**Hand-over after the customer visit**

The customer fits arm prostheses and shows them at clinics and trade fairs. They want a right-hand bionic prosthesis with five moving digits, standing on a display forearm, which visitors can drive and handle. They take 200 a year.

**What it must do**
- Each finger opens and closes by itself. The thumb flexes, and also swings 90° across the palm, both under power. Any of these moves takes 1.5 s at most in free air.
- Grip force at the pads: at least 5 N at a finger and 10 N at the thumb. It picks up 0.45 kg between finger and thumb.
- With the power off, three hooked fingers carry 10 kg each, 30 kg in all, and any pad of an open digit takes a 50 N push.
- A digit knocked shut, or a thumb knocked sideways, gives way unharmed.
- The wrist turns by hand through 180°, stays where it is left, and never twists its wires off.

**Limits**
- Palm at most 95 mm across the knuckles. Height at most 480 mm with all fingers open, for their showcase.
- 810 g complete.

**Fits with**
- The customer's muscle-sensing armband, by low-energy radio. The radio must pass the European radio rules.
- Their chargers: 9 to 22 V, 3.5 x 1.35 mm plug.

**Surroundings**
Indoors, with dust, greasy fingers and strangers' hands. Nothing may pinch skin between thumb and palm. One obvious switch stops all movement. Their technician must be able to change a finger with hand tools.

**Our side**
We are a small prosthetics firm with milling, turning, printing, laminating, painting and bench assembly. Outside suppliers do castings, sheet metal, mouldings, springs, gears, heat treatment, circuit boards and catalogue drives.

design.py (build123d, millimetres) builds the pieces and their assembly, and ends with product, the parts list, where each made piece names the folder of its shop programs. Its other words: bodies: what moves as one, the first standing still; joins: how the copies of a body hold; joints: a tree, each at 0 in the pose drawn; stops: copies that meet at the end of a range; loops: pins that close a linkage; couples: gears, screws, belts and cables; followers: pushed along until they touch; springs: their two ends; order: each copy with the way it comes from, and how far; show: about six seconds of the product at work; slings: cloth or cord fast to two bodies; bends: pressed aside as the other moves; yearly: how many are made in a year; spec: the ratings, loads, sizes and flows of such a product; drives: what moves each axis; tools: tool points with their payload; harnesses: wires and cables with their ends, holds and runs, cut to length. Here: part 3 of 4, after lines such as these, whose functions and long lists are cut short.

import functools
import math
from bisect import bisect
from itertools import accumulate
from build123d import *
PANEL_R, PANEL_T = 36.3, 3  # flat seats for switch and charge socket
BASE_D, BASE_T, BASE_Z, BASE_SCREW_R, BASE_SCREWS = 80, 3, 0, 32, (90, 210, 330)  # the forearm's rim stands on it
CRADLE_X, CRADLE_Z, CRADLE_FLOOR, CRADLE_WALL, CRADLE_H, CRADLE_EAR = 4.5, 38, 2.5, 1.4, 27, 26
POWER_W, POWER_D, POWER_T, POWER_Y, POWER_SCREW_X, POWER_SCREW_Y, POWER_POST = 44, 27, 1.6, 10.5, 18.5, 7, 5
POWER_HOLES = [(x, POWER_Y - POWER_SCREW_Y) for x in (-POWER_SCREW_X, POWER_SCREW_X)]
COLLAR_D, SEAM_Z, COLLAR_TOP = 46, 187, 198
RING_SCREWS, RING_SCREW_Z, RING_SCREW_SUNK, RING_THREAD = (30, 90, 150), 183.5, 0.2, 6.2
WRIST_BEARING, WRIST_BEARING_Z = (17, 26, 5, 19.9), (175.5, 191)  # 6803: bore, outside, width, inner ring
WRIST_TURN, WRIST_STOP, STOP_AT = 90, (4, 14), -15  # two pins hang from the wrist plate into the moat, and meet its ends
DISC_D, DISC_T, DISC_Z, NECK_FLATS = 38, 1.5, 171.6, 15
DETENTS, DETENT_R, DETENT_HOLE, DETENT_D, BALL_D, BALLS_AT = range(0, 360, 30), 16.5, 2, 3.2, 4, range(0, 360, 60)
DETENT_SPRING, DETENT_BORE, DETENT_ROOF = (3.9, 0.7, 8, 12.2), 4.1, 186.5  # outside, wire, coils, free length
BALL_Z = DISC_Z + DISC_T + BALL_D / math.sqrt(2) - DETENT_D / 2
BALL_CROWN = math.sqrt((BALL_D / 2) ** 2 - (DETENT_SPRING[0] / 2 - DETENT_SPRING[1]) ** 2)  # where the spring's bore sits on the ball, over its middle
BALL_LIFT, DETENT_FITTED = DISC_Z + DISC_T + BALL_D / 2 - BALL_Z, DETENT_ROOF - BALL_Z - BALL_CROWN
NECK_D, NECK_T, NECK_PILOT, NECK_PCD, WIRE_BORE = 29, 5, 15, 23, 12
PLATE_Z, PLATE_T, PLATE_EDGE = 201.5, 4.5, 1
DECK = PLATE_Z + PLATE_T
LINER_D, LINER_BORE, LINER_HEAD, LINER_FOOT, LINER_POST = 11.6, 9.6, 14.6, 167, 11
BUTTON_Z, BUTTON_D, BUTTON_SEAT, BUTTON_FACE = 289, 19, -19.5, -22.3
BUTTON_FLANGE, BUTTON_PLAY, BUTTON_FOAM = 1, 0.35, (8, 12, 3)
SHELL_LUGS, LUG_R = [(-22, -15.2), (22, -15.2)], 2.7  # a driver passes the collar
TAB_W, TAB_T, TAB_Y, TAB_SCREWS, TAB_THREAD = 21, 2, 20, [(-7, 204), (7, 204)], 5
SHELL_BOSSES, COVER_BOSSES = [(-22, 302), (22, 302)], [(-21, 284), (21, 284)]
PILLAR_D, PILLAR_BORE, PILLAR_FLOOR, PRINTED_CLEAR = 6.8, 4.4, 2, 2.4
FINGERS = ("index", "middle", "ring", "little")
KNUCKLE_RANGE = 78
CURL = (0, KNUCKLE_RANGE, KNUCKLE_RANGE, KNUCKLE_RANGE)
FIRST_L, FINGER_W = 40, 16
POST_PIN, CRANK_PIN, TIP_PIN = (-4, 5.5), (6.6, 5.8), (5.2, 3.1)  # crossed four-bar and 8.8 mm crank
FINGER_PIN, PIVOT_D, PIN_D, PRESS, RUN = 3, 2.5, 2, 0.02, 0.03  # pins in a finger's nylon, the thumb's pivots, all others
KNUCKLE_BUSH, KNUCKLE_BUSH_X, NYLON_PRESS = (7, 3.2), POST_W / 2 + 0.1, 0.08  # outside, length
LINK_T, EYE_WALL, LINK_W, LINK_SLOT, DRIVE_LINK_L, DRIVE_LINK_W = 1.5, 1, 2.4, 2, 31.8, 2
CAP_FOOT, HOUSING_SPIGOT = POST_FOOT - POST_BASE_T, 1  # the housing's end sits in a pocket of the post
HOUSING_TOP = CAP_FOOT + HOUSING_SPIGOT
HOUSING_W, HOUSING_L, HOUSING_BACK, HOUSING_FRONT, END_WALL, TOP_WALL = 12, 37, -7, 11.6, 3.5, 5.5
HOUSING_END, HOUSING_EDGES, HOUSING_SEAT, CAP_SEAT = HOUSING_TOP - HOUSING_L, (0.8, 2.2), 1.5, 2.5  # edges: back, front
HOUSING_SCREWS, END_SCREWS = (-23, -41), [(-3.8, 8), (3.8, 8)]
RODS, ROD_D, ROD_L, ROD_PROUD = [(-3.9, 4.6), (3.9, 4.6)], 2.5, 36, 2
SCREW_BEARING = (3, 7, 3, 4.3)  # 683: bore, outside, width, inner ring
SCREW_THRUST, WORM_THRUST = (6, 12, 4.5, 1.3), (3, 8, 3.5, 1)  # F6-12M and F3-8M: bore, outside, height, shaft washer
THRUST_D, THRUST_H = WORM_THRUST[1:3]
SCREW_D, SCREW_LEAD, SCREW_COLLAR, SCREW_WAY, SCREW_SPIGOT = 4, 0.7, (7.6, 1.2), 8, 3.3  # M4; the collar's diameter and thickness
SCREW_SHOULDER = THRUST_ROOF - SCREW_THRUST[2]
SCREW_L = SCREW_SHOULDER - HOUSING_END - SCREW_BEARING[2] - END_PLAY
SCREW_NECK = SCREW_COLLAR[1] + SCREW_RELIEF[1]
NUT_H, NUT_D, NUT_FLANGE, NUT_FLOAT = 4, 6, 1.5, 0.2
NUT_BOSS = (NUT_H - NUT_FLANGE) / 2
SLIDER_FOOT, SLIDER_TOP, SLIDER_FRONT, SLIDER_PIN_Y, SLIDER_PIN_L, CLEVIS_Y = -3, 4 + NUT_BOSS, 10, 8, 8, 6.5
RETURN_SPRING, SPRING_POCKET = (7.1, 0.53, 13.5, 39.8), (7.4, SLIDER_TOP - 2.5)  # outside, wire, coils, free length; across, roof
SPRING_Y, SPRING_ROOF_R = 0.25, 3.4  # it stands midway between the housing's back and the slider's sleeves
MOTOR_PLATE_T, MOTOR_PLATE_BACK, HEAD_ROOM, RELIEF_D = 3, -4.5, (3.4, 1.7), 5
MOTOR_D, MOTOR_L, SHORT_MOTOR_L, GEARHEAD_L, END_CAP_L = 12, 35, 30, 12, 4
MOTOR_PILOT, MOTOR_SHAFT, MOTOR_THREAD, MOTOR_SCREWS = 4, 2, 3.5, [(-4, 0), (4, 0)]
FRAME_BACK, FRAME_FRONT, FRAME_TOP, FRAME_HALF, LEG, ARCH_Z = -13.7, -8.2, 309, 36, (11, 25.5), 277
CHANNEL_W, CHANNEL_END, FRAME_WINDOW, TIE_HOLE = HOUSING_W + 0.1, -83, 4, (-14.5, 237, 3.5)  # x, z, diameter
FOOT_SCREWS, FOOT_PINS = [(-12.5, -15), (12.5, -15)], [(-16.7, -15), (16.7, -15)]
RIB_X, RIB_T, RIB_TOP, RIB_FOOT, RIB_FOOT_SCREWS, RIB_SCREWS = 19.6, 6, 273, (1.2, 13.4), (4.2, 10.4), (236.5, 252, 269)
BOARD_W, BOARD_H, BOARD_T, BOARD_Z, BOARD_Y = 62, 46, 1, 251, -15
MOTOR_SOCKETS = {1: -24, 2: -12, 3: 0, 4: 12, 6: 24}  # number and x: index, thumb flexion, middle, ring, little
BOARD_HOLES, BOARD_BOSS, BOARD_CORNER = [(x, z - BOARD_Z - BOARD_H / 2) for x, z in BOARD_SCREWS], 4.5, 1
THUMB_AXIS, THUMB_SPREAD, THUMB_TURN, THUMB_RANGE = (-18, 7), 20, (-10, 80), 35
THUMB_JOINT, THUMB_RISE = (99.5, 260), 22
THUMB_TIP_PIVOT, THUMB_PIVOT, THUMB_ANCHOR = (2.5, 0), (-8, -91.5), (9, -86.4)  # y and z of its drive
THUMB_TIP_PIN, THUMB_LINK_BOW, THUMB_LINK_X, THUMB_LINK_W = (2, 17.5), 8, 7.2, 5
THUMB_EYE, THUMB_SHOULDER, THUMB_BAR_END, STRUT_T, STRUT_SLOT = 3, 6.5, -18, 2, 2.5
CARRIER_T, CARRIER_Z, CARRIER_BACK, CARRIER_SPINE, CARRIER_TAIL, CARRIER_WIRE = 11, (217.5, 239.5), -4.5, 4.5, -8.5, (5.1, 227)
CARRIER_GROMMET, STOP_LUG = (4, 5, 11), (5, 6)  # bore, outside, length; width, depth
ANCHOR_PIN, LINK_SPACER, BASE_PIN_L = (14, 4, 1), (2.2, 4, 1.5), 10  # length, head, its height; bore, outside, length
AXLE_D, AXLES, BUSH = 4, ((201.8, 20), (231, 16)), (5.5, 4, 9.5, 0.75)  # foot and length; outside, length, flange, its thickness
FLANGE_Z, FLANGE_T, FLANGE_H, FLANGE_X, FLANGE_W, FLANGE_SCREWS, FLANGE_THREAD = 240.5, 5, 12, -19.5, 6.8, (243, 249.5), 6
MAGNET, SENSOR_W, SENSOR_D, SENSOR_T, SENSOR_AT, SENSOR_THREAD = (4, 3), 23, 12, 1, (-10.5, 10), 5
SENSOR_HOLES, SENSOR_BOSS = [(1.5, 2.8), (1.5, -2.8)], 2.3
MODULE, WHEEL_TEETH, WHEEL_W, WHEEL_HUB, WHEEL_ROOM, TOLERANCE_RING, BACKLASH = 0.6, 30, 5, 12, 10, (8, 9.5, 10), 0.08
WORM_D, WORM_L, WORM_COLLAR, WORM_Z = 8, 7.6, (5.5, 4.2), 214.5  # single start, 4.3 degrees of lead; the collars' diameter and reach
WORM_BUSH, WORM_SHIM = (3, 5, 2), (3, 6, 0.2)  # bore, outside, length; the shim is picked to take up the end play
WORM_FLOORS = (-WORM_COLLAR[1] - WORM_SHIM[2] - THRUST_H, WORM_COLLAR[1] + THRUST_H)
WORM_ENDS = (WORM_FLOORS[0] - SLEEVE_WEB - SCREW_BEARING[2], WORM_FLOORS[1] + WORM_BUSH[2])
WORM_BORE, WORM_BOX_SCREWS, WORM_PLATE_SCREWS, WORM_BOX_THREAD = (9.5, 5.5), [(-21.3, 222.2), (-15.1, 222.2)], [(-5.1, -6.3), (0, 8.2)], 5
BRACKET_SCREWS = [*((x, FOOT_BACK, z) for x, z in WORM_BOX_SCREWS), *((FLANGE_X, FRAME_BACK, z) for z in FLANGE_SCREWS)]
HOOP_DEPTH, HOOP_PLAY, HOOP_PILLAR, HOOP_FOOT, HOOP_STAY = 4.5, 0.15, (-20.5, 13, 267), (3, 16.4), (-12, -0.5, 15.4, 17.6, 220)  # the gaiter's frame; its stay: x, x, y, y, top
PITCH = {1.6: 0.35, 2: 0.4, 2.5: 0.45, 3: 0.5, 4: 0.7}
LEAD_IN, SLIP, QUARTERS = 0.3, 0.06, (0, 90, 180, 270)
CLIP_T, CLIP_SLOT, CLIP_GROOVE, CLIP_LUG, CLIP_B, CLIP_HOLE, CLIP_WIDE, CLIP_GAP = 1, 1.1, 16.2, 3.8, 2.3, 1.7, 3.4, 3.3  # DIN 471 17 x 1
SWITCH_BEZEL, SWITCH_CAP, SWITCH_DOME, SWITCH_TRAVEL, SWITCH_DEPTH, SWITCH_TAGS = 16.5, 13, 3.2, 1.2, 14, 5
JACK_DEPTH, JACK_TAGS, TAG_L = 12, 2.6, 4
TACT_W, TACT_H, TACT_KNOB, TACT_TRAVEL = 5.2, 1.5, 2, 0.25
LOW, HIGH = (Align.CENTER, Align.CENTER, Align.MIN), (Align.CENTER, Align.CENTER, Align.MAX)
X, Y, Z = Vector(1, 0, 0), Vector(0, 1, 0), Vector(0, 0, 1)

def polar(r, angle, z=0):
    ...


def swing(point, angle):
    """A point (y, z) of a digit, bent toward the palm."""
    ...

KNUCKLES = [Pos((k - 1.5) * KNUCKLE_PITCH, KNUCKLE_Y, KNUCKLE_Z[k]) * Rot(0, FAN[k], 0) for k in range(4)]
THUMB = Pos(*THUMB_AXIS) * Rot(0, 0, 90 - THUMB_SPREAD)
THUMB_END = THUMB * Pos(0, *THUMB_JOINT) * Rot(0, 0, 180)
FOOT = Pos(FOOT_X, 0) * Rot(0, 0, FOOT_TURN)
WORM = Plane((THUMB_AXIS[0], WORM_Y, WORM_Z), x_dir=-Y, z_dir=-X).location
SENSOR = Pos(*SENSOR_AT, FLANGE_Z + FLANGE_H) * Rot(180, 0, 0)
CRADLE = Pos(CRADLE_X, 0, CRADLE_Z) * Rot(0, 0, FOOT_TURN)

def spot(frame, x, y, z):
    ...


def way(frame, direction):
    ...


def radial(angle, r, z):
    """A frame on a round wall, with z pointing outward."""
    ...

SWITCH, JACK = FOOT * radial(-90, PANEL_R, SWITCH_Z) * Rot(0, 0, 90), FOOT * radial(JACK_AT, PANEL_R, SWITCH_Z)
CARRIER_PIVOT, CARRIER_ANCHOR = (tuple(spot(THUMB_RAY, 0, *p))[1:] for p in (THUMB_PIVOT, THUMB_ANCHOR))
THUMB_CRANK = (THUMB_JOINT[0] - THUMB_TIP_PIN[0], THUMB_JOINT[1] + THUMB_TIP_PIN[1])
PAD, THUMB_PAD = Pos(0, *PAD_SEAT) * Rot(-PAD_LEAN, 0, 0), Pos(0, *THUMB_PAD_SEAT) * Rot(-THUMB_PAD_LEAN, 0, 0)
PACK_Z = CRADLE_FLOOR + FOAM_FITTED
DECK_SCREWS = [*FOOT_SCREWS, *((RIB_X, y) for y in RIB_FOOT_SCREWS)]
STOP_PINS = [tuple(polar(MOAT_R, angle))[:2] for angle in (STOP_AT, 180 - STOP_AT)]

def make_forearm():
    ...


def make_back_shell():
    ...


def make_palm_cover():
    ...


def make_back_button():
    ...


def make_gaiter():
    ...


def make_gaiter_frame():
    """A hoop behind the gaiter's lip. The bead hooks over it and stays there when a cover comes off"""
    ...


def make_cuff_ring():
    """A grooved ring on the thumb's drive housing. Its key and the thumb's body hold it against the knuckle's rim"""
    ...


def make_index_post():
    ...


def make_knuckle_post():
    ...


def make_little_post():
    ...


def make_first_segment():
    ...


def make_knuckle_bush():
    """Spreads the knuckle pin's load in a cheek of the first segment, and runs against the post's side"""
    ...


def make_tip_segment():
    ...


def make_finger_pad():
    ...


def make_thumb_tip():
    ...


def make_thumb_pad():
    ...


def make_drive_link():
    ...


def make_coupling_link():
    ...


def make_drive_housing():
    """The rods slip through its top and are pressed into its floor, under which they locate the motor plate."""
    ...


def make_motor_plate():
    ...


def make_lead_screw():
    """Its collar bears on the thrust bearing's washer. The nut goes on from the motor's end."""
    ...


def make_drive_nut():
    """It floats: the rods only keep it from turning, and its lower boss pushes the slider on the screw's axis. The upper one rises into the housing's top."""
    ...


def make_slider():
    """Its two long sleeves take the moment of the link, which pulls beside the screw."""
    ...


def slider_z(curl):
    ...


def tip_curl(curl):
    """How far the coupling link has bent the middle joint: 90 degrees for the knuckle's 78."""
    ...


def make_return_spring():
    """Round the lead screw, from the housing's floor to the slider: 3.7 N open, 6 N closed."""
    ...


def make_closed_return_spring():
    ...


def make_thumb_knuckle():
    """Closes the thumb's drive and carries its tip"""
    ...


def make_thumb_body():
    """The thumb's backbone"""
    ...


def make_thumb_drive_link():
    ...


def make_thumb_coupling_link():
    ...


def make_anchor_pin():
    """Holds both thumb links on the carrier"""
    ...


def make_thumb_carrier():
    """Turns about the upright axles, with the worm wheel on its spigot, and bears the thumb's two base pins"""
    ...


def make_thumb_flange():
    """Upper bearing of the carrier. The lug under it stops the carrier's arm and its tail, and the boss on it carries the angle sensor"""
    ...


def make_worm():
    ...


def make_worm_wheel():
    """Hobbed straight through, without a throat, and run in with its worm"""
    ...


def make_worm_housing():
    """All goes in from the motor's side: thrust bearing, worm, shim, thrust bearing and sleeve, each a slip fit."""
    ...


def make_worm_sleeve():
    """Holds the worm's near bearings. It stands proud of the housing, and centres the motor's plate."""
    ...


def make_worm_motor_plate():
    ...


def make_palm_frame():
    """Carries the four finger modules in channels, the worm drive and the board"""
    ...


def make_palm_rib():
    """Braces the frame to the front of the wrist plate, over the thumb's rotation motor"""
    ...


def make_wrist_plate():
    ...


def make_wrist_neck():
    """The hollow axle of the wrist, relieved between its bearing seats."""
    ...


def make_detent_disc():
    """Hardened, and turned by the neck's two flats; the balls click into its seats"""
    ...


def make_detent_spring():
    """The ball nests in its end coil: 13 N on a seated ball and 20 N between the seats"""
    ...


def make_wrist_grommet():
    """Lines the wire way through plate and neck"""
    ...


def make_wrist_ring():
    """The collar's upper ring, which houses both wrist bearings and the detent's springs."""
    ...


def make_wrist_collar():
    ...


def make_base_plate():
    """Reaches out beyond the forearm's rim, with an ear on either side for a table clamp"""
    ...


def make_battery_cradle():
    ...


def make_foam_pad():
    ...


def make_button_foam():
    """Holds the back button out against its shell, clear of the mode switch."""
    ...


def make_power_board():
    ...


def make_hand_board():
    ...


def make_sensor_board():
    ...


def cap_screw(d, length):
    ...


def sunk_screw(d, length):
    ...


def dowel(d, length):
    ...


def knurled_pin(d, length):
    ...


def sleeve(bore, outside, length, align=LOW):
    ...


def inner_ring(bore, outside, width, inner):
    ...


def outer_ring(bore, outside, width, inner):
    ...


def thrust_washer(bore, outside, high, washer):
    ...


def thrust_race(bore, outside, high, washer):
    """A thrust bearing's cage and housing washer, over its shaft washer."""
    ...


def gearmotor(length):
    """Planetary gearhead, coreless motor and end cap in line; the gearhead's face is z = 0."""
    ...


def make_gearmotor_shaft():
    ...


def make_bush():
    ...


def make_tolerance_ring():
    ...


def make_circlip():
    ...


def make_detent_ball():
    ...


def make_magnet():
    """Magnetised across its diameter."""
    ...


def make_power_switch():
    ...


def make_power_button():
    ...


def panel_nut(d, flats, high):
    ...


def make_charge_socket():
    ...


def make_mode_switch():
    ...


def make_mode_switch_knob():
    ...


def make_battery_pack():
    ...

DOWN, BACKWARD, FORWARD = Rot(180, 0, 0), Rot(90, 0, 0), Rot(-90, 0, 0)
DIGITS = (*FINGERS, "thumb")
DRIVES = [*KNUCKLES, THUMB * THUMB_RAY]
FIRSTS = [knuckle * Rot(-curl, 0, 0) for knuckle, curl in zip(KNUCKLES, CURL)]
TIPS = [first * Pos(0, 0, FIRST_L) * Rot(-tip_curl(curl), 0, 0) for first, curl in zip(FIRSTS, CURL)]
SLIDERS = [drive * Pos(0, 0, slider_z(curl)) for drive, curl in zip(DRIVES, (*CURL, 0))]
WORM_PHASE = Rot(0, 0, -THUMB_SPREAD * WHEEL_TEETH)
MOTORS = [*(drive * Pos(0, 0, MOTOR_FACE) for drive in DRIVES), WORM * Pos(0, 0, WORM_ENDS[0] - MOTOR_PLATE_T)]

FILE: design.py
BEARINGS = [*(drive * Pos(0, 0, HOUSING_END) for drive in DRIVES), WORM * Pos(0, 0, WORM_ENDS[0])]
SHOULDERS = [drive * Pos(0, 0, SCREW_SHOULDER) for drive in DRIVES]
WORM_SHOULDERS = [WORM * Pos(0, 0, WORM_COLLAR[1]), WORM * Pos(0, 0, WORM_FLOORS[0] + THRUST_H) * DOWN]
SPRING_SEATS = [drive * Pos(0, SPRING_Y, HOUSING_END + END_WALL) for drive in DRIVES]
DETENT_SEATS = [Pos(polar(DETENT_R, angle, BALL_Z)) for angle in BALLS_AT]
BOARD = Pos(0, BOARD_Y, BOARD_Z + BOARD_H / 2) * BACKWARD
MODE_SWITCH = Pos(0, BOARD_Y - BOARD_T, BUTTON_Z) * BACKWARD
POWER = CRADLE * Pos(0, POWER_Y, -POWER_POST) * DOWN


def pinned(frame, at, length):
    return frame * Pos(-length / 2, *at) * Rot(0, 90, 0)


def linked(frame, a, b, x=-LINK_T / 2):
    return frame * Plane((x, *a), x_dir=(0, b[0] - a[0], b[1] - a[1]), z_dir=X).location


if __name__ == "__main__":
    housing, motor_plate, shaft, lead_screw, nut, slider = make_drive_housing(), make_motor_plate(), make_gearmotor_shaft(), make_lead_screw(), make_drive_nut(), make_slider()
    post, first_segment, tip_segment, finger_pad, drive_link, coupling_link = make_knuckle_post(), make_first_segment(), make_tip_segment(), make_finger_pad(), make_drive_link(), make_coupling_link()
    spring, closed_spring, bush, detent_spring, ball, knuckle_bush, circlip = make_return_spring(), make_closed_return_spring(), make_bush(), make_detent_spring(), make_detent_ball(), make_knuckle_bush(), make_circlip()
    assembly = Compound(children=[
        Location() * make_forearm(),  # Forearm-1
        FOOT * Pos(0, 0, BASE_Z) * make_base_plate(),  # Base plate-1
        *[FOOT * Pos(polar(BASE_SCREW_R, a, BASE_Z)) * DOWN * sunk_screw(3, 8) for a in BASE_SCREWS],  # Base screw
        *[FOOT * Pos(polar(BASE_SCREW_R, a, BASE_Z + BASE_T)) * DOWN * sleeve(3, 4, 4, HIGH) for a in BASE_SCREWS],  # Forearm insert
        *[CRADLE * Pos(x, 0, CRADLE_FLOOR) * DOWN * sleeve(3, 4, 4, HIGH) for x in (-CRADLE_EAR, CRADLE_EAR)],  # Forearm insert
        CRADLE * make_battery_cradle(),  # Battery cradle-1
        *[CRADLE * Pos(x, 0, 0) * DOWN * cap_screw(3, 8) for x in (-CRADLE_EAR, CRADLE_EAR)],  # Cradle screw
        CRADLE * Pos(0, 2, CRADLE_FLOOR) * make_foam_pad(),  # Foam pad-1
        CRADLE * Pos(0, 0, PACK_Z) * make_battery_pack(),  # Battery pack-1
        POWER * make_power_board(),  # Power board-1
        *[POWER * Pos(x, y) * sleeve(2, 3, 3, HIGH) for x, y in POWER_HOLES],  # Cradle insert
        *[POWER * Pos(x, y, POWER_T) * cap_screw(2, 5) for x, y in POWER_HOLES],  # Power board screw
        SWITCH * make_power_switch(),  # Power switch-1
        SWITCH * make_power_button(),  # Power button-1
        SWITCH * panel_nut(12, 14, 3),  # Switch nut-1
        JACK * make_charge_socket(),  # Charge socket-1
        JACK * panel_nut(8, 10, 2),  # Socket nut-1
        Location() * make_wrist_collar(),  # Wrist collar-1
        Location() * make_wrist_ring(),  # Wrist ring-1
        *[radial(a, COLLAR_D / 2 - RING_SCREW_SUNK, RING_SCREW_Z) * sunk_screw(2.5, 8) for a in RING_SCREWS],  # Ring screw
        *[Pos(0, 0, z) * outer_ring(*WRIST_BEARING) for z in WRIST_BEARING_Z],  # Wrist bearing outer ring
        *[Pos(0, 0, z) * inner_ring(*WRIST_BEARING) for z in WRIST_BEARING_Z],  # Wrist bearing inner ring

        *[Pos(0, 0, z - CLIP_T) * circlip for z in (WRIST_BEARING_Z[0] - 0.05, DISC_Z)],  # Circlip
        Pos(0, 0, DISC_Z) * make_detent_disc(),  # Detent disc-1
        *[Pos(x, y, DECK - 0.2) * DOWN * dowel(*WRIST_STOP) for x, y in STOP_PINS],  # Stop pin
        *[seat * Pos(0, 0, BALL_CROWN) * detent_spring for seat in DETENT_SEATS],  # Detent spring
        *[seat * ball for seat in DETENT_SEATS],  # Detent ball
        Location() * make_wrist_neck(),  # Wrist neck-1
        Pos(0, 0, PLATE_Z) * make_wrist_plate(),  # Wrist plate-1
        *[Pos(polar(NECK_PCD / 2, a, DECK)) * sunk_screw(3, 8) for a in QUARTERS],  # Neck screw
        Location() * make_wrist_grommet(),  # Wrist grommet-1
        Location() * make_palm_frame(),  # Palm frame-1
        *[Pos(x, y, PLATE_Z) * DOWN * cap_screw(3, 10) for x, y in DECK_SCREWS],  # Frame screw
        Pos(RIB_X, 0) * make_palm_rib(),  # Palm rib-1
        *[Pos(RIB_X, FRAME_BACK, z) * BACKWARD * sunk_screw(3, 10) for z in RIB_SCREWS],  # Rib screw
        *[Pos(x, y, DECK - 4) * dowel(PIN_D, 8) for x, y in FOOT_PINS],  # Frame dowel
        *[drive * housing for drive in DRIVES],  # Drive housing
        *[drive * Pos(0, HOUSING_BACK - HOUSING_SEAT, z) * BACKWARD * cap_screw(2.5, 5) for drive in DRIVES for z in HOUSING_SCREWS],  # Housing screw
        *[drive * Pos(x, y, HOUSING_END - ROD_PROUD) * dowel(ROD_D, ROD_L) for drive in DRIVES for x, y in RODS],  # Guide rod
        *[place * lead_screw for place in SHOULDERS],  # Lead screw
        *[place * thrust_washer(*SCREW_THRUST) for place in SHOULDERS],  # Thrust bearing washer
        *[place * thrust_race(*SCREW_THRUST) for place in SHOULDERS],  # Thrust bearing race
        *[place * thrust_washer(*WORM_THRUST) for place in WORM_SHOULDERS],  # Worm bearing washer
        *[place * thrust_race(*WORM_THRUST) for place in WORM_SHOULDERS],  # Worm bearing race
        *[place * outer_ring(*SCREW_BEARING) for place in BEARINGS],  # Drive bearing outer ring
        *[place * inner_ring(*SCREW_BEARING) for place in BEARINGS],  # Drive bearing inner ring
        *[place * slider for place in SLIDERS],  # Slider
        *[place * Pos(0, 0, SLIDER_TOP) * nut for place in SLIDERS],  # Drive nut
        *[pinned(place, (SLIDER_PIN_Y, 0), SLIDER_PIN_L) * dowel(PIN_D, SLIDER_PIN_L) for place in SLIDERS],  # Slider pin
        *[seat * spring for seat in SPRING_SEATS[::4]],  # Return spring
        *[seat * closed_spring for seat in SPRING_SEATS[1:4]],  # Closed return spring
        *[motor * motor_plate for motor in MOTORS[:5]],  # Motor plate
        *[motor * Pos(x, y, MOTOR_PLATE_T - HEAD_ROOM[1]) * cap_screw(1.6, 4) for motor in MOTORS for x, y in MOTOR_SCREWS],  # Motor screw
        *[motor * Pos(x, y) * DOWN * cap_screw(2, 6) for motor in MOTORS[:5] for x, y in END_SCREWS],  # Plate screw
        *[motor * gearmotor(MOTOR_L) for motor in MOTORS[:5]],  # Gearmotor
        *[motor * shaft for motor in MOTORS[:5]],  # Gearmotor shaft
        MOTORS[5] * gearmotor(SHORT_MOTOR_L),  # Rotation gearmotor-1
        MOTORS[5] * WORM_PHASE * shaft,  # Rotation gearmotor shaft-1
        KNUCKLES[0] * make_index_post(),  # Index post-1
        *[knuckle * post for knuckle in KNUCKLES[1:3]],  # Knuckle post
        KNUCKLES[3] * make_little_post(),  # Little post-1
        *[drive * Pos(x, y, CAP_FOOT + CAP_SEAT) * cap_screw(2, 6) for drive in DRIVES for x, y in END_SCREWS],  # Post screw
        *[place * first_segment for place in FIRSTS],  # First segment
        *[place * tip_segment for place in TIPS],  # Tip segment
        *[place * PAD * finger_pad for place in TIPS],  # Finger pad
        *[linked(knuckle, (SLIDER_PIN_Y, slider_z(curl)), swing(CRANK_PIN, curl)) * drive_link for knuckle, curl in zip(KNUCKLES, CURL)],  # Drive link
        *[linked(first * Pos(0, 0, FIRST_L), swing(TIP_PIN, tip_curl(curl)), tuple(Vector(swing(POST_PIN, -curl)) - Y * FIRST_L)) * coupling_link for first, curl in zip(FIRSTS, CURL)],  # Coupling link
        *[place * Rot(0, side, 0) * Pos(0, 0, KNUCKLE_BUSH_X) * knuckle_bush for place in FIRSTS for side in (-90, 90)],  # Knuckle bush
        *[pinned(place, (0, 0), FINGER_W) * dowel(FINGER_PIN, FINGER_W) for place in FIRSTS],  # Knuckle pin
        *[pinned(place, (0, FIRST_L), FINGER_W) * knurled_pin(FINGER_PIN, FINGER_W) for place in FIRSTS],  # Middle pin
        *[pinned(place, CRANK_PIN, 14) * knurled_pin(FINGER_PIN, 14) for place in FIRSTS],  # Crank pin
        *[pinned(place, POST_PIN, 8) * dowel(PIN_D, 8) for place in KNUCKLES],  # Post pin
        *[pinned(place, TIP_PIN, 8) * knurled_pin(FINGER_PIN, 8) for place in TIPS],  # Tip pin
        Location() * make_worm_housing(),  # Worm housing-1
        WORM * WORM_PHASE * make_worm(),  # Worm-1
        WORM * Pos(0, 0, WORM_FLOORS[1]) * sleeve(*WORM_BUSH),  # Worm bush-1
        WORM * Pos(0, 0, WORM_FLOORS[0] + THRUST_H) * sleeve(*WORM_SHIM),  # Worm shim-1
        WORM * make_worm_sleeve(),  # Worm sleeve-1
        MOTORS[5] * make_worm_motor_plate(),  # Worm motor plate-1
        *[MOTORS[5] * Pos(x, y) * DOWN * cap_screw(2, 8) for x, y in WORM_PLATE_SCREWS],  # Worm plate screw
        THUMB * Pos(0, 0, WORM_Z) * make_worm_wheel(),  # Worm wheel-1
        THUMB * Pos(0, 0, CARRIER_Z[0]) * make_tolerance_ring(),  # Tolerance ring-1
        THUMB * make_thumb_carrier(),  # Thumb carrier-1
        THUMB * Pos(0, -CARRIER_GROMMET[2] / 2, CARRIER_WIRE[1]) * FORWARD * sleeve(*CARRIER_GROMMET),  # Carrier grommet-1
        THUMB * Pos(0, 0, AXLES[0][0]) * dowel(AXLE_D, AXLES[0][1]),  # Lower axle-1
        THUMB * Pos(0, 0, AXLES[1][0]) * dowel(AXLE_D, AXLES[1][1]),  # Upper axle-1
        Pos(*THUMB_AXIS, DECK) * bush,  # Bush-1
        Pos(*THUMB_AXIS, FLANGE_Z) * DOWN * bush,  # Bush-2
        Location() * make_thumb_flange(),  # Thumb flange-1
        *[Pos(at) * BACKWARD * sunk_screw(2.5, 10) for at in BRACKET_SCREWS],  # Bracket screw
        THUMB * Pos(0, 0, sum(AXLES[1])) * make_magnet(),  # Sensor magnet-1
        SENSOR * Pos(0, 0, -SENSOR_T) * make_sensor_board(),  # Sensor board-1
        *[SENSOR * Pos(x, y, -SENSOR_T) * DOWN * cap_screw(2, 5) for x, y in SENSOR_HOLES],  # Sensor screw
        DRIVES[4] * make_thumb_body(),  # Thumb body-1
        DRIVES[4] * make_thumb_knuckle(),  # Thumb knuckle-1
        THUMB_END * make_thumb_tip(),  # Thumb tip-1
        THUMB_END * THUMB_PAD * make_thumb_pad(),  # Thumb pad-1
        linked(DRIVES[4], THUMB_ANCHOR, (SLIDER_PIN_Y, slider_z(0)), -STRUT_T / 2) * make_thumb_drive_link(),  # Thumb drive link-1
        linked(THUMB, CARRIER_ANCHOR, THUMB_CRANK, -THUMB_LINK_X - LINK_T) * make_thumb_coupling_link(),  # Thumb coupling link-1
        pinned(THUMB, CARRIER_PIVOT, BASE_PIN_L) * dowel(PIVOT_D, BASE_PIN_L),  # Thumb base pin-1
        THUMB * Pos(-THUMB_LINK_X - LINK_T - 0.1, *CARRIER_ANCHOR) * Rot(0, 90, 0) * make_anchor_pin(),  # Anchor pin-1
        THUMB * Pos(0.1 - THUMB_LINK_X, *CARRIER_ANCHOR) * Rot(0, 90, 0) * sleeve(*LINK_SPACER),  # Link spacer-1
        pinned(THUMB, THUMB_JOINT, 18) * knurled_pin(PIVOT_D, 18),  # Thumb joint pin-1
        pinned(THUMB, THUMB_CRANK, 20) * knurled_pin(PIN_D, 20),  # Thumb crank pin-1
        BOARD * make_hand_board(),  # Hand board-1
        *[BOARD * Pos(x, y, BOARD_T) * cap_screw(2, 5) for x, y in BOARD_HOLES],  # Board screw
        MODE_SWITCH * make_mode_switch(),  # Mode switch-1
        MODE_SWITCH * make_mode_switch_knob(),  # Mode switch knob-1
        THUMB * make_gaiter(),  # Gaiter-1
        DRIVES[4] * make_cuff_ring(),  # Cuff ring-1
        Location() * make_gaiter_frame(),  # Gaiter frame-1
        Pos(HOOP_PILLAR[0], FRAME_FRONT + PILLAR_FLOOR, HOOP_PILLAR[2]) * FORWARD * cap_screw(2, 6),  # Gaiter frame screw-1
        Pos(*HOOP_FOOT, DECK + PILLAR_FLOOR) * cap_screw(2, 6),  # Gaiter frame screw-2
        Location() * make_back_shell(),  # Back shell-1
        Pos(0, BUTTON_SEAT, BUTTON_Z) * BACKWARD * make_back_button(),  # Back button-1
        Pos(0, BUTTON_SEAT + BUTTON_FLANGE, BUTTON_Z) * FORWARD * make_button_foam(),  # Button foam-1
        Location() * make_palm_cover(),  # Palm cover-1
        *[Pos(x, y, DECK) * DOWN * sleeve(2, 3, 3, HIGH) for x, y in SHELL_LUGS],  # Cover insert
        *[Pos(x, FRAME_BACK, z) * FORWARD * sleeve(2, 3, 3, HIGH) for x, z in SHELL_BOSSES],  # Cover insert
        *[Pos(x, y, PLATE_Z) * DOWN * sunk_screw(2, 8) for x, y in SHELL_LUGS],  # Lug screw
        *[Pos(x, TAB_Y + TAB_T, z) * FORWARD * sunk_screw(2, 6) for x, z in TAB_SCREWS],  # Tab screw
        *[Pos(x, FRAME_FRONT, z) * FORWARD * cap_screw(2, 8) for x, z in SHELL_BOSSES],  # Shell screw
        *[Pos(x, FRAME_FRONT + 2, z) * FORWARD * cap_screw(2, 6) for x, z in COVER_BOSSES],  # Palm screw
    ])


def made(name, material, finish):
    return {name: {"folder": name.lower().replace(" ", "_"), "material": material, "finish": finish}}


def standard(size, *names):
    return {name: {"bought": size} for name in names}


def unit(title, *parts):
    return {name: {"bought": title, "material": material, "finish": finish, "grams": grams, **({"threads": list(threads)} if threads else {})} for name, material, finish, grams, *threads in parts}


def pins(kind, d, length, *names):
    return unit(f"{kind} {d} x {length}", *((name, "hardened stainless steel 420", "stainless steel", round(7.7e-3 * math.pi * d * d / 4 * length, 2)) for name in names))


def thread(male, d, pitch, z0, z1, x=0, y=0):
    return {"male": male, "d": d, "pitch": pitch, "from": [x, y, z0], "to": [x, y, z1]}


def copies(name, *numbers):
    return [f"{name}-{n}" for n in numbers]


def pair(name, n):
    return copies(name, 2 * n - 1, 2 * n)


def numbered(n, *names):
    return [f"{name}-{n}" for name in names]


def hinge(name, on, moves, frame, at=(0, 0), axis=-X, **more):
    return {"name": name, "type": "hinge", "on": on, "moves": moves, "at": spot(frame, 0, *at), "axis": way(frame, axis), **more}


def slide(name, on, moves, frame, span, **more):
    return {"name": name, "type": "slide", "on": on, "moves": moves, "at": frame.position, "axis": way(frame, -Z), "range": span, **more}


def loop(a, b, frame, at):
    return {"between": [a, b], "at": spot(frame, 0, *at), "axis": way(frame, X)}


def put(what, side=None, travel=20, frame=Pos(), **more):
    return {"put": [what] if isinstance(what, str) else what, **({"from": way(frame, Vector(side).normalized()), "travel": travel} if side is not None else {}), **more}


def thrust_bearing(n, kind="Thrust"):
    return numbered(n, f"{kind} bearing race", f"{kind} bearing washer")


def bearing(n, kind="Drive"):
    return numbered(n, f"{kind} bearing outer ring", f"{kind} bearing inner ring")


ALU, HARD_ALU, STEEL, STRIP, BRONZE, NYLON = "aluminium 6061-T6", "aluminium 7075-T6", "stainless steel 420", "stainless spring steel 301", "phosphor bronze", "PA12"
GLOSS, TWILL, MATT, SOFT, BRIGHT = "#0c0c0e gloss paint", "#17181b gloss paint", "#1b1c20 plastic", "#1b1d24 rubber", "natural anodised aluminium"
HARD, KNURLED = "hardened dowel pin ISO 8734 m6", "hardened pin with knurled end"
FACE_THREADS = [thread(False, 1.6, PITCH[1.6], 0, -MOTOR_THREAD, x, y) for x, y in MOTOR_SCREWS]
POSTS = ["Index post-1", "Knuckle post-1", "Knuckle post-2", "Little post-1", "Thumb knuckle-1"]
SPRINGS = ["Return spring-1", *copies("Closed return spring", 1, 2, 3), "Return spring-2"]
BALLS = range(1, len(BALLS_AT) + 1)
GEARMOTORS = [*(numbered(n, "Gearmotor", "Gearmotor shaft") for n in range(1, 6)), numbered(1, "Rotation gearmotor", "Rotation gearmotor shaft")]

pieces = {
    **made("Forearm", NYLON, TWILL), **made("Back shell", NYLON, TWILL), **made("Palm cover", NYLON, MATT), **made("Back button", NYLON, "#2c2e33 paint"), **made("Battery cradle", NYLON, "grey plastic"),
    **made("First segment", NYLON, GLOSS), **made("Tip segment", NYLON, GLOSS), **made("Thumb tip", NYLON, GLOSS), **made("Wrist grommet", NYLON, "grey plastic"),
    **made("Gaiter", "rubber CR", SOFT), **made("Finger pad", "rubber NBR", SOFT), **made("Thumb pad", "rubber NBR", SOFT), **made("Foam pad", "foam", "dark grey foam"), **made("Button foam", "foam", "dark grey foam"),
    **made("Base plate", ALU, "black anodised aluminium"), **made("Wrist collar", ALU, BRIGHT), **made("Wrist ring", ALU, BRIGHT),
    **made("Wrist neck", HARD_ALU, "black anodised aluminium"), **made("Wrist plate", HARD_ALU, BRIGHT), **made("Palm frame", HARD_ALU, BRIGHT), **made("Palm rib", HARD_ALU, BRIGHT),
    **made("Index post", ALU, BRIGHT), **made("Knuckle post", ALU, BRIGHT), **made("Little post", ALU, BRIGHT), **made("Drive housing", HARD_ALU, BRIGHT), **made("Motor plate", ALU, "aluminium"),
    **made("Lead screw", "stainless steel 303", "stainless steel"), **made("Drive nut", BRONZE, "bronze"), **made("Slider", BRONZE, "bronze"),
    **made("Return spring", "spring steel", "steel"), **made("Closed return spring", "spring steel", "steel"), **made("Detent spring", "spring steel", "steel"), **made("Detent disc", STEEL, "stainless steel"),
    **made("Drive link", STRIP, "stainless steel"), **made("Coupling link", STRIP, "stainless steel"), **made("Thumb drive link", STRIP, "stainless steel"), **made("Thumb coupling link", STRIP, "stainless steel"),
    **made("Thumb body", HARD_ALU, BRIGHT), **made("Thumb knuckle", HARD_ALU, "black anodised aluminium"), **made("Thumb carrier", HARD_ALU, BRIGHT), **made("Thumb flange", ALU, "aluminium"),
    **made("Anchor pin", STEEL, "stainless steel"), **made("Worm", "stainless steel 303", "stainless steel"), **made("Worm wheel", BRONZE, "bronze"), **made("Worm housing", ALU, "aluminium"),
    **made("Worm sleeve", ALU, "aluminium"), **made("Worm motor plate", ALU, "aluminium"), **made("Hand board", "FR4", "green"), **made("Power board", "FR4", "green"), **made("Sensor board", "FR4", "green"),
    **made("Knuckle bush", HARD_ALU, "black anodised aluminium"), **made("Gaiter frame", NYLON, "grey plastic"), **made("Cuff ring", NYLON, MATT),
    # All screws but those of covers, boards and the wrist ring are set with thread locker.
    **standard("ISO4762 M1.6x4", "Motor screw"), **standard("ISO4762 M2x5", "Board screw", "Power board screw", "Sensor screw"), **standard("ISO4762 M2x6", "Plate screw", "Post screw", "Palm screw", "Gaiter frame screw"),
    **standard("ISO4762 M2x8", "Shell screw", "Worm plate screw"), **standard("ISO4762 M2.5x5", "Housing screw"), **standard("ISO4762 M3x8", "Cradle screw"), **standard("ISO4762 M3x10", "Frame screw"),
    **standard("ISO10642 M2x8", "Lug screw"), **standard("ISO10642 M2.5x8", "Ring screw"), **standard("ISO10642 M2.5x10", "Bracket screw"), **standard("ISO10642 M3x8", "Base screw", "Neck screw"),
    **standard("ISO10642 M3x10", "Rib screw"), **standard("BALL 4", "Detent ball"), **standard("MAGNET 4x3", "Sensor magnet"),
    **pins(HARD, PIN_D, 8, "Post pin", "Slider pin"), **pins("hardened and ground shaft", ROD_D, ROD_L, "Guide rod"), **pins(HARD, PIVOT_D, BASE_PIN_L, "Thumb base pin"), **pins(HARD, *WRIST_STOP, "Stop pin"),
    **pins(HARD, AXLE_D, AXLES[0][1], "Lower axle"), **pins(HARD, AXLE_D, AXLES[1][1], "Upper axle"),
    **pins(KNURLED, FINGER_PIN, 8, "Tip pin"), **pins(KNURLED, FINGER_PIN, 14, "Crank pin"), **pins(KNURLED, PIN_D, 20, "Thumb crank pin"),
    **pins(HARD, FINGER_PIN, FINGER_W, "Knuckle pin"), **pins(KNURLED, FINGER_PIN, FINGER_W, "Middle pin"), **pins(KNURLED, PIVOT_D, 18, "Thumb joint pin"),
    **standard("ISO2338 2x8", "Frame dowel"), **standard("ISO10642 M2x6", "Tab screw"), **standard("INSERT M2x3", "Cover insert", "Cradle insert"), **standard("INSERT M3x4", "Forearm insert"),
    **standard("BEARING 683", "Drive bearing outer ring", "Drive bearing inner ring"), **standard("BEARING 6803", "Wrist bearing outer ring", "Wrist bearing inner ring"),
    **unit("thrust ball bearing F6-12M, 6 x 12 x 4.5, 1590 N static", ("Thrust bearing race", "hardened steel", "steel", 1.4), ("Thrust bearing washer", "hardened steel", "steel", 0.8)),
    **unit("thrust ball bearing F3-8M, 3 x 8 x 3.5, 590 N static", ("Worm bearing race", "hardened steel", "steel", 0.55), ("Worm bearing washer", "hardened steel", "steel", 0.3)),
    **unit("nylon spacer washer 2.2 x 4 x 1.5", ("Link spacer", "PA6", "white plastic", 0.02)),
    **unit("tolerance ring 8 x 9.5 x 10, slips at 1.8 N m", ("Tolerance ring", "stainless spring steel", "stainless steel", 0.45)),
    **unit("sintered bronze bush 3 x 5 x 2", ("Worm bush", "sintered bronze", "bronze", 0.17)), **unit("shim ring DIN 988 3 x 6 x 0.2", ("Worm shim", "spring steel", "steel", 0.03)),
    **unit("chloroprene sleeve grommet 4 x 5 x 11", ("Carrier grommet", "rubber CR", "black rubber", 0.11)),
    **unit("coreless DC gear motor 12 mm, 7.4 V, planetary 25:1, 800 rpm free, 0.06 N m at 0.85 A, 0.09 N m at 1.28 A, Hall encoder",
           ("Gearmotor", "steel", "nickel", 23, *FACE_THREADS), ("Gearmotor shaft", "steel", "steel", 0.2)),
    **unit("coreless DC gear motor 12 mm short, 7.4 V, planetary 25:1, 560 rpm free, 0.05 N m at 0.5 A, 0.085 N m at 0.89 A",
           ("Rotation gearmotor", "steel", "nickel", 20, *FACE_THREADS), ("Rotation gearmotor shaft", "steel", "steel", 0.2)),
    **unit("flanged plain bush 4 x 5.5 x 4, flange 9.5, plastic", ("Bush", "filled pa6 with solid lubricant", "dark grey plastic", 0.12)),
    **unit("shaft circlip DIN 471 17 x 1, groove 16.2 x 1.1", ("Circlip", "spring steel", "blackened spring steel", 0.83)),
    **unit("panel push button switch 12 mm, latching, red dome, 24 V 8 A", ("Power switch", "aluminium", "black plastic", 4, thread(True, 12, 0.75, 0, -10)), ("Power button", "PC", "#b3202c plastic", 0.7),
           ("Switch nut", "nickel brass", "nickel", 1.1, thread(False, 12, 0.75, -PANEL_T, -PANEL_T - 3))),
    **unit("DC barrel charge socket 3.5 x 1.35, two tags, M8, 24 V 2 A", ("Charge socket", "pa6, glass-filled", "black plastic", 1, thread(True, 8, 0.75, 0, -JACK_DEPTH)),
           ("Socket nut", "nickel brass", "nickel", 0.6, thread(False, 8, 0.75, -PANEL_T, -PANEL_T - 2))),
    **unit("tactile switch 5.2 x 5.2 x 1.5, surface mount, 3.5 N", ("Mode switch", "PA6", "nickel", 0.1), ("Mode switch knob", "brass", "brass", 0.02)),
    **unit("lithium-ion battery pack 2S 18650, 7.4 V 2.2 Ah, 10 A, with protection board and thermistor", ("Battery pack", "cells in shrink sleeve", "#2456a6 plastic", 96)),
}
pieces["Lead screw"]["threads"] = [thread(True, SCREW_D, SCREW_LEAD, -SCREW_NECK, -SCREW_L)]
pieces["Drive nut"]["threads"] = [thread(False, SCREW_D, SCREW_LEAD, 0, NUT_H)]
pieces["Circlip"]["flexible"] = True

bodies = {
    "forearm": ["Forearm-1"],
    "palm": [*numbered(1, "Wrist neck", "Detent disc", "Wrist plate", "Wrist grommet", "Palm frame", "Palm rib", "Hand board", "Mode switch", "Back shell", "Palm cover"),
             *numbered(1, "Worm housing", "Worm bush", "Worm sleeve", "Worm motor plate", "Rotation gearmotor", "Thumb flange", "Sensor board", "Gaiter frame"),
             *(c for name in ("Wrist bearing inner ring", "Circlip", "Stop pin", "Frame dowel", "Bush", "Worm plate screw", "Sensor screw", "Shell screw", "Palm screw", "Lug screw", "Tab screw", "Gaiter frame screw") for c in pair(name, 1)),
             *(c for name in ("Neck screw", "Frame screw", "Bracket screw", "Board screw", "Post pin", "Cover insert") for c in copies(name, 1, 2, 3, 4)),
             *pair("Motor screw", 6), *copies("Rib screw", 1, 2, 3), "Drive bearing outer ring-6", *pair("Worm bearing race", 1)],
    "carrier": numbered(1, "Thumb carrier", "Carrier grommet", "Worm wheel", "Tolerance ring", "Lower axle", "Upper axle", "Sensor magnet", "Thumb base pin", "Anchor pin", "Link spacer"),
    "worm": ["Worm-1", "Worm shim-1", "Rotation gearmotor shaft-1", "Drive bearing inner ring-6", *pair("Worm bearing washer", 1)],
    "thumb": ["Thumb body-1", "Cuff ring-1", "Gaiter-1"], "thumb tip": numbered(1, "Thumb tip", "Thumb pad", "Thumb joint pin", "Thumb crank pin"),
    "thumb link": ["Thumb drive link-1"], "thumb coupler": ["Thumb coupling link-1"],
    "mode button": ["Back button-1", "Button foam-1"], "mode knob": ["Mode switch knob-1"], "power button": ["Power button-1"], **{f"ball {n}": [f"Detent ball-{n}"] for n in BALLS},
}
joints = [
    hinge("wrist", "forearm", "palm", Pos(0, 0, COLLAR_TOP), axis=Z, range=[-WRIST_TURN, WRIST_TURN], holds_by=["Detent ball-1", "Detent disc-1"]),
    hinge("thumb rotation", "palm", "carrier", THUMB, (0, CARRIER_WIRE[1]), -Z, range=list(THUMB_TURN)),
    hinge("worm turn", "palm", "worm", WORM, axis=Z),
    hinge("thumb flexion", "carrier", "thumb", THUMB, CARRIER_PIVOT, X, range=[0, THUMB_RANGE]),
    hinge("thumb tip joint", "thumb", "thumb tip", THUMB_END),
    hinge("thumb coupler pivot", "carrier", "thumb coupler", THUMB, CARRIER_ANCHOR, X),
    slide("mode press", "palm", "mode button", MODE_SWITCH, [0, BUTTON_PLAY + TACT_TRAVEL]),
    slide("mode click", "palm", "mode knob", MODE_SWITCH, [0, TACT_TRAVEL]),
    slide("power press", "forearm", "power button", SWITCH, [0, SWITCH_TRAVEL]),
    *(slide(f"detent {n}", "forearm", f"ball {n}", seat * DOWN, [0, BALL_LIFT]) for n, seat in enumerate(DETENT_SEATS, 1)),
]
loops = [loop("thumb link", "carrier", THUMB, CARRIER_ANCHOR), loop("thumb coupler", "thumb tip", THUMB_END * Pos(THUMB_LINK_X + LINK_T / 2, 0), THUMB_TIP_PIN)]
couples = [{"follows": "worm turn", "drive": "thumb rotation", "ratio": -WHEEL_TEETH, "between": ["Worm-1", "Worm wheel-1"]}]
joins = [
    ["Wrist collar-1", "Forearm-1", "glue"], ["Foam pad-1", "Battery cradle-1", "glue"], ["Button foam-1", "Back button-1", "glue"], ["Wrist grommet-1", "Wrist neck-1", "glue"], ["Sensor magnet-1", "Upper axle-1", "glue"],
    # The pads (50 Shore A) are bonded over their whole seats, with rubber-toughened cyanoacrylate. The gaiter (40 Shore A) is stretched into place, dry.
    ["Thumb pad-1", "Thumb tip-1", "glue"], ["Gaiter-1", "Gaiter frame-1", "snap"], ["Gaiter-1", "Cuff ring-1", "snap"], ["Carrier grommet-1", "Thumb carrier-1", "glue"],
    ["Mode switch-1", "Hand board-1", "solder"], *([c, "Wrist neck-1", "snap"] for c in pair("Circlip", 1)),
    ["Tolerance ring-1", "Thumb carrier-1", "press"], ["Tolerance ring-1", "Worm wheel-1", "press"],
    *([c, host, "press"] for host, pressed in (
        ("Forearm-1", copies("Forearm insert", 1, 2, 3, 4, 5)), ("Battery cradle-1", pair("Cradle insert", 1)), ("Back shell-1", copies("Cover insert", 1, 2, 3, 4)),
        ("Wrist neck-1", pair("Wrist bearing inner ring", 1)), ("Wrist plate-1", [*pair("Frame dowel", 1), *pair("Stop pin", 1), "Bush-1"]), ("Thumb flange-1", ["Bush-2"]),
        ("Worm housing-1", ["Worm bush-1"]), ("Worm sleeve-1", ["Drive bearing outer ring-6"]),
        ("Thumb carrier-1", numbered(1, "Lower axle", "Upper axle", "Thumb base pin", "Anchor pin")), ("Thumb tip-1", numbered(1, "Thumb joint pin", "Thumb crank pin"))) for c in pressed),
]
# Pins, rods, screws, worm and the wrist's detent are greased. Screws and worm lock themselves: no drive has a brake. The worm only sets the thumb; it holds the thumb's load at rest.
drives = [
    {"joint": "thumb rotation", "by": GEARMOTORS[5], "rated": 0.36, "peak": 0.6, "speed": 90},
    {"joint": "thumb flexion", "by": GEARMOTORS[4], "rated": 2.1, "peak": 3.4, "speed": 31},
]
springs = [{"copy": f"Detent spring-{n}", "from": ["forearm", polar(DETENT_R, angle, DETENT_ROOF)], "to": [f"ball {n}", polar(DETENT_R, angle, BALL_Z + BALL_CROWN)]} for n, angle in zip(BALLS, BALLS_AT)]
order = []


def motor_steps(n, plate, screws):
    """Gearmotor n goes on its plate, and the plate on its housing."""
    frame = MOTORS[n - 1]
    order.append({"group": f"motor {n}", "steps": [put(GEARMOTORS[n - 1]), put(plate, Z, 10, frame), put(pair("Motor screw", n), Z, 10, frame)]})
    return [put(f"@motor {n}", path=[way(frame, -4 * Z), way(frame, -20 * Y)]), put(screws, -Z, 45, frame)]

for n, (digit, drive) in enumerate(zip(DIGITS, DRIVES), 1):
    host, place, thrust = "thumb" if digit == "thumb" else "palm", SLIDERS[n - 1], thrust_bearing(n)
    *riders, pin = numbered(n, "Drive nut", "Slider", "Slider pin")
    bodies[host] += [*numbered(n, "Drive housing", "Drive bearing outer ring", "Motor plate", "Gearmotor"), thrust[0], POSTS[n - 1], SPRINGS[n - 1],
                     *(c for name in ("Housing screw", "Guide rod", "Motor screw", "Plate screw", "Post screw") for c in pair(name, n))]
    bodies[f"{digit} screw"] = [*numbered(n, "Lead screw", "Gearmotor shaft", "Drive bearing inner ring"), thrust[1]]
    bodies[f"{digit} slider"] = [*riders, pin]
    joints += [{"name": f"{digit} stroke", "type": "slide", "on": host, "moves": f"{digit} slider", "at": place.position, "axis": way(drive, -Z)},
               hinge(f"{digit} screw turn", host, f"{digit} screw", drive, (0, HOUSING_END), Z), hinge(f"{digit} link pivot", f"{digit} slider", f"{digit} link", place, (SLIDER_PIN_Y, 0))]
    couples.append({"follows": f"{digit} screw turn", "drive": f"{digit} stroke", "ratio": 360 / SCREW_LEAD, "between": [f"Lead screw-{n}", riders[0]]})
    springs.append({"copy": SPRINGS[n - 1], "from": [host, SPRING_SEATS[n - 1].position], "to": [f"{digit} slider", spot(place, 0, SPRING_Y, SPRING_POCKET[1])]})
    joins += [*([c, f"Drive housing-{n}", "press"] for c in (f"Drive bearing outer ring-{n}", *pair("Guide rod", n))), [pin, f"Slider-{n}", "press"]]
    order.append({"group": f"{digit} slider", "steps": [put(riders[1]), put(SPRINGS[n - 1], -Z, 15, drive)]})
    # The nut goes in from the side, over the slider's sleeves. Under an open digit the slider is pressed down for it, and the nut then rises into the housing's top.
    lift, across_window = way(drive, NUT_BOSS * Z), way(drive, 15 * X)
    nut_way = {"path": [lift, across_window]} if (*CURL, 0)[n - 1] else {"path": [-lift, across_window], "aside": {riders[1]: -2 * lift}}
    steps = [put(f"Drive housing-{n}"), put(bearing(n), -Z, 8, drive), put(f"@{digit} slider", X, 15, drive), put(riders[0], **nut_way),
             put(pair("Guide rod", n), Z, 42, drive), put(f"Lead screw-{n}", Z, 40, drive), put(thrust, Z, 8, drive),
             put("Thumb drive link-1", -Z, 32, drive) if digit == "thumb" else put(f"Drive link-{n}", path=[spot(drive, 0, 0, HOUSING_TOP - TOP_WALL + 0.5) - place.position, way(drive, 12 * Y)]), put(pin, X, 15, drive),
             *motor_steps(n, f"Motor plate-{n}", pair("Plate screw", n))]
    if digit == "thumb":
        steps += [put("Cuff ring-1", Z, 15, drive), put(POSTS[n - 1], Z, 10, drive), put(pair("Post screw", n), Z, 25, drive),
                  put("Thumb body-1", -Y, 10, drive), put(pair("Housing screw", n), -Y, 10, drive)]
    else:
        first, tip, curl, bushes = FIRSTS[n - 1], TIPS[n - 1], CURL[n - 1], pair("Knuckle bush", n)
        bodies |= {digit: [*numbered(n, "First segment", "Knuckle pin", "Middle pin", "Crank pin"), *bushes], f"{digit} tip": numbered(n, "Tip segment", "Finger pad", "Tip pin"),
                   f"{digit} link": [f"Drive link-{n}"], f"{digit} coupler": [f"Coupling link-{n}"]}
        joints += [hinge(f"{digit} knuckle", "palm", digit, drive, range=[-curl, KNUCKLE_RANGE - curl]), hinge(f"{digit} middle joint", digit, f"{digit} tip", tip),
                   hinge(f"{digit} coupler pivot", "palm", f"{digit} coupler", drive, POST_PIN)]
        loops += [loop(f"{digit} link", digit, first, CRANK_PIN), loop(f"{digit} coupler", f"{digit} tip", tip, TIP_PIN)]
        drives.append({"joint": f"{digit} knuckle", "by": GEARMOTORS[n - 1], "rated": 0.9, "peak": 1.4, "speed": 66})
        joins += [*([c, f"First segment-{n}", "press"] for c in (*bushes, *numbered(n, "Middle pin", "Crank pin"))), *([f"Knuckle pin-{n}", c, "press"] for c in bushes),
                  [f"Post pin-{n}", POSTS[n - 1], "press"], [f"Tip pin-{n}", f"Tip segment-{n}", "press"], [f"Finger pad-{n}", f"Tip segment-{n}", "glue"]]
        order.append({"group": f"{digit} tip", "steps": [put(f"Tip segment-{n}"), put(f"Finger pad-{n}", Y, 10, tip * PAD), put(f"Coupling link-{n}", (0, 1, -0.3), 20, tip), put(f"Tip pin-{n}", X, 15, tip)]})
        order.append({"group": f"{digit} segment", "steps": [put(f"First segment-{n}"), put(bushes[0], -X, 8, first), put(bushes[1], X, 8, first)]})
        steps += [put(POSTS[n - 1], Z, 25, drive), put(pair("Post screw", n), Z, 30, drive),
                  put(f"@{digit} segment", Z, 30, first), put(numbered(n, "Knuckle pin", "Crank pin"), X, 22, drive),
                  put(f"@{digit} tip", (0, 0.25, 1), 60, first), put(numbered(n, "Middle pin", "Post pin"), X, 22, drive)]
    order.append({"group": digit, "steps": steps})

worm_motor = motor_steps(6, "Worm motor plate-1", pair("Worm plate screw", 1))
order += [
    {"group": "worm", "steps": [put("Worm-1"), put(thrust_bearing(1, "Worm"), -X, 8), put("Worm shim-1", X, 10), put(thrust_bearing(2, "Worm"), X, 10)]},
    {"group": "worm sleeve", "steps": [put("Worm sleeve-1"), put(bearing(6), X, 8)]},
    {"group": "worm drive", "steps": [put("Worm housing-1"), put("Worm bush-1", -X, 8), put("@worm", X, 25), put("@worm sleeve", X, 10), *worm_motor]},
    {"group": "frame", "steps": [put("Palm frame-1"), put("@worm drive", Y, 10), put(pair("Bracket screw", 1), -Y)]},
    {"group": "carrier", "steps": [put("Thumb carrier-1"), put("Upper axle-1", Z, 12), put("Lower axle-1", -Z, 20), put("Tolerance ring-1", -Z, 22), put("Worm wheel-1", -Z, 22), put("Carrier grommet-1", -Y, 15, THUMB),
                                   put("@thumb", Z, 25, DRIVES[4]), put("Thumb base pin-1", X, 15, THUMB), put("Link spacer-1", -X, 10, THUMB), put("Thumb coupling link-1", -X, 10, THUMB), put("Anchor pin-1", -X, 18, THUMB)]},
    {"group": "flange", "steps": [put("Thumb flange-1"), put("Bush-2", -Z, 8)]},
    {"group": "thumb tip", "steps": [put("Thumb tip-1"), put("Thumb pad-1", Y, 12, THUMB_END * THUMB_PAD)]},
    {"group": "board", "steps": [put("Hand board-1"), put(["Mode switch-1", "Mode switch knob-1"], -Y, 5)]},
    {"group": "back shell", "steps": [put("Back shell-1"), put(pair("Cover insert", 1), -Z, 8), put(pair("Cover insert", 2), Y, 20), put("Back button-1", Y, 25), put("Button foam-1", Y, 25)]},
    {"group": "hand", "steps": [
        put("Wrist plate-1"), put(pair("Frame dowel", 1), Z, 8), put(pair("Stop pin", 1), -Z, 8), put("Wrist neck-1", -Z, 12), put(copies("Neck screw", 1, 2, 3, 4), Z, 15), put("Wrist grommet-1", Z, 42),
        put("@frame", Z, 15), put(pair("Frame screw", 1), -Z, 45), put("Bush-1", Z, 25),
        put("Palm rib-1", Y, 25), put(copies("Rib screw", 1, 2, 3), -Y), put(pair("Frame screw", 2), -Z, 45),
        put("@carrier", Z, 20, lead=math.pi * WHEEL_TEETH * WORM_D, at=[*THUMB_AXIS, WORM_Z]), put("@flange", Z, 10), put(pair("Bracket screw", 2), -Y),
        put("Sensor magnet-1", Z, 10), put("Sensor board-1", Z, 10), put(pair("Sensor screw", 1), Z, 10),
        put("Gaiter frame-1", path=[way(THUMB, 30 * Y), way(DRIVES[4], 110 * Z)]), put("Gaiter frame screw-1", Y, 30), put("Gaiter frame screw-2", Z, 12),
        *(step for n, finger in enumerate(FINGERS, 1) for step in (put(f"@{finger}", Z, 110, KNUCKLES[n - 1]), put(pair("Housing screw", n), -Y))),
        put("@board", -Y, 10), put(copies("Board screw", 1, 2, 3, 4), -Y, 12),
        put("Gaiter-1", Z, 125, DRIVES[4]), put("@thumb tip", Z, 30, DRIVES[4]), put(["Thumb joint pin-1", "Thumb crank pin-1"], X, 25, THUMB),
        put("@back shell", -Y, 30), put(pair("Shell screw", 1), Y, 30), put(pair("Lug screw", 1), -Z, 12),
        put("Palm cover-1", path=[[0, 17.3, 0], [95, 0, 0]]), put(pair("Palm screw", 1), Y, 30), put(pair("Tab screw", 1), Y, 12),
        # Each wrist bearing is pressed by its inner ring; the outer rings slip into the wrist ring.
        put(bearing(2, "Wrist"), -Z, 32), put("Wrist ring-1", -Z, 35), put(bearing(1, "Wrist"), -Z, 18), put("Circlip-1", -Z, 12),
        put(copies("Detent spring", *BALLS), -Z, 22), put(copies("Detent ball", *BALLS), -Z, 12), put("Detent disc-1", -Z, 10), put("Circlip-2", -Z, 10)]},
    {"group": "battery", "steps": [put("Battery cradle-1"), put(pair("Cradle insert", 1), -Z, 8), put("Foam pad-1", Z, 45), put("Battery pack-1", Z, 45), put("Power board-1", -Z, 10), put(pair("Power board screw", 1), -Z, 10)]},
    put("Forearm-1"), put(copies("Forearm insert", 1, 2, 3, 4, 5), -Z, 50), put("Wrist collar-1", Z, 15), put(["Power switch-1", "Power button-1"], Z, 25, SWITCH), put("Switch nut-1", -Z, 18, SWITCH),
    put("@battery", path=[-2 * Z, way(CRADLE, -2 * Y), -120 * Z]), put(pair("Cradle screw", 1), -Z, 50), put("Charge socket-1", Z, 20, JACK), put("Socket nut-1", -Z, 16, JACK),
    put("Base plate-1", -Z, 10), put(copies("Base screw", 1, 2, 3), -Z, 12),
    put("@hand", Z, 35), *(put(f"Ring screw-{n}", polar(1, angle), 15) for n, angle in enumerate(RING_SCREWS, 1)),
]

# Supply: the 2S pack gives 7.4 V (10 A at most) through the power board's 5 A slow fuse and the power switch, which cuts all drives, and by the wrist plug to J7 of the hand board.
#   +7V4 feeds three dual bridges: 4.25 A with five digits gripping, 6 A for a moment, to which the controller holds their sum. The hand board steps it down to 3.3 V (90 mA); a linear regulator feeds the radio.
#   An adapter of 9 to 22 V at the charge socket feeds the power board's charger: 0.83 A up to 8.4 V, and only while the pack's thermistor reads 0 to 50 C, switched on or off.
# Motors and the digits' Hall encoders, each pole of a digit's winding on two wires: index J1 and thumb flexion J2 on U4; middle J3 and ring J4 on U5; little J6 and thumb rotation J5 on U6.
#   Thumb rotation is read on its axle, behind the slip ring, by the sensor board on J8. The five screws are homed open at a fifth of their current, and keep their count when off.
# The mode switch sits on the hand board. The armband's muscle signals reach the power board's radio, and the hand by the wrist plug's serial pair,
#   which the electrode processor of a wearer's socket drives in its place.


def motor_lead(name, socket, motor, at, out, runs, threaded=False, **holds):
    winding = [(f"M{socket}{pole}", colour, 0.43) for pole, colour in (("A", "red"), ("A", "red"), ("B", "black"), ("B", "black"))]
    nets = (*winding, ("+3V3", "orange", 0.01), ("GND", "brown", 0.01), (f"ENC{socket}A", "yellow", 0.001), (f"ENC{socket}B", "green", 0.001))
    return {"name": f"{name} lead", "after": "Board screw-4", "holds": holds, "runs": runs,
            "ends": {"motor": {"on": motor, "by": "lead", "at": at, "out": out}, "board": {"board": "Hand board-1", "ref": f"J{socket}", "keyed": "numbered sleeve, and its length", "fitted_in_place": threaded}},
            "wires": [[net, f"motor.{pin}", f"board.{pin}", f"AWG32 flex {colour}", amps] for pin, (net, colour, amps) in enumerate(nets, 1)]}


def finger_lead(n, socket, length):
    rear, x = spot(MOTORS[n - 1], 0, 0, -MOTOR_L), MOTOR_SOCKETS[socket]
    past = math.copysign(LEG[1] + 2.5 if abs(rear.X) > LEG[1] else LEG[0] - 3.5, rear.X)
    route = [length, [rear.X, -5, rear.Z - 5], [past, -11, rear.Z - 6], [(past + x) / 2, -17, rear.Z - 1]]
    return motor_lead(FINGERS[n - 1].title(), socket, f"Gearmotor-{n}", rear, way(MOTORS[n - 1], -Z), [["motor", *route, "board"]])


def wrist_wires(a, b):
    nets = (("+7V4", "AWG20 silicone red", 4.3), ("GND", "AWG20 silicone black", 4.3), ("TX", "AWG26 silicone white", 0.001), ("RX", "AWG26 silicone blue", 0.001))
    return [[net, f"{a}.{pin}", f"{b}.{pin}", *rest] for pin, (net, *rest) in enumerate(nets, 1)]


def panel_lead(name, frame, tags, ref, route, wires, after):
    pins = {str(n): spot(frame, *tag) for n, tag in enumerate(tags, 1)}
    return {"name": f"{name} lead", "after": after, "runs": [["tags", *route, "board"]], "wires": [[net, f"tags.{n}", f"board.{n}", *rest] for n, (net, *rest) in enumerate(wires, 1)],
            "ends": {"tags": {"on": f"{name}-1", "by": "solder", "at": (pins["1"] + pins["2"]) / 2, "out": way(frame, -Z), "pins": pins}, "board": {"board": "Power board-1", "ref": ref, "after": "Socket nut-1"}}}


WRIST_PLUG = (0, -3, 136)
harnesses = [
    finger_lead(1, 1, 35), finger_lead(2, 3, 33), finger_lead(3, 4, 34), finger_lead(4, 6, 37),
    motor_lead("Thumb flexion", 2, "Gearmotor-5", spot(MOTORS[4], 0, 0, -MOTOR_L), way(MOTORS[4], -Z),
               [{"cover": "braid", "via": ["motor", 60, spot(THUMB, 0, 0, CARRIER_WIRE[1]), [-9.5, 2, 227.5], [-7, -6, 228], [-8.5, -14.5, 231], "leg"]}, ["leg", 14, "board"]],
               threaded=True, leg={"tie": "Palm frame-1", "at": [-11.8, FRAME_BACK - 1.6, TIE_HOLE[1]], "along": Z}),
    {"name": "Thumb rotation lead", "after": "Board screw-4",
     "ends": {"motor": {"on": "Rotation gearmotor-1", "by": "lead", "at": spot(MOTORS[5], 0, MOTOR_D / 2, END_CAP_L / 2 - SHORT_MOTOR_L), "out": Z}, "board": {"board": "Hand board-1", "ref": "J5"}},
     "runs": [["motor", 47, [19.6, -7, 223.5], [10, -7, 225], [6, -13, 238], "board"]],
     "wires": [["M5A", "motor.1", "board.1", "AWG30 flex red", 0.5], ["M5B", "motor.2", "board.2", "AWG30 flex black", 0.5]]},
    {"name": "Sensor lead", "after": "Board screw-4", "ends": {"sensor": {"board": "Sensor board-1", "ref": "J1"}, "board": {"board": "Hand board-1", "ref": "J8"}},
     "runs": [["sensor", 47, [7, 7, 248], [0, -2, 242], [-5, -11, 240], "board"]],
     "wires": [[net, f"sensor.{pin}", f"board.{pin}", f"AWG32 flex {colour}", 0.01] for pin, (net, colour) in enumerate((("+3V3", "orange"), ("ANGLE", "yellow"), ("GND", "brown")), 1)]},
    {"name": "Wrist lead", "after": "Wrist grommet-1",
     "ends": {"hand": {"board": "Hand board-1", "ref": "J7", "out": -Z, "after": "Board screw-4"}, "plug": {"by": "Nano-Fit 2x2", "at": WRIST_PLUG, "out": Z, "row": X, "mates": "Arm lead.plug", "body": "forearm"}},
     "holds": {"palm": {"tie": "Wrist grommet-1", "at": [0, 2.6, DECK + 3], "along": -Z}},
     "runs": [["hand", 62, [0, -6, 236], [0, 3, 222], "palm"], {"cover": "braid", "via": ["palm", 68, [0, 0, 190], [0, 0, LINER_FOOT], "plug"]}], "wires": wrist_wires("hand", "plug")},
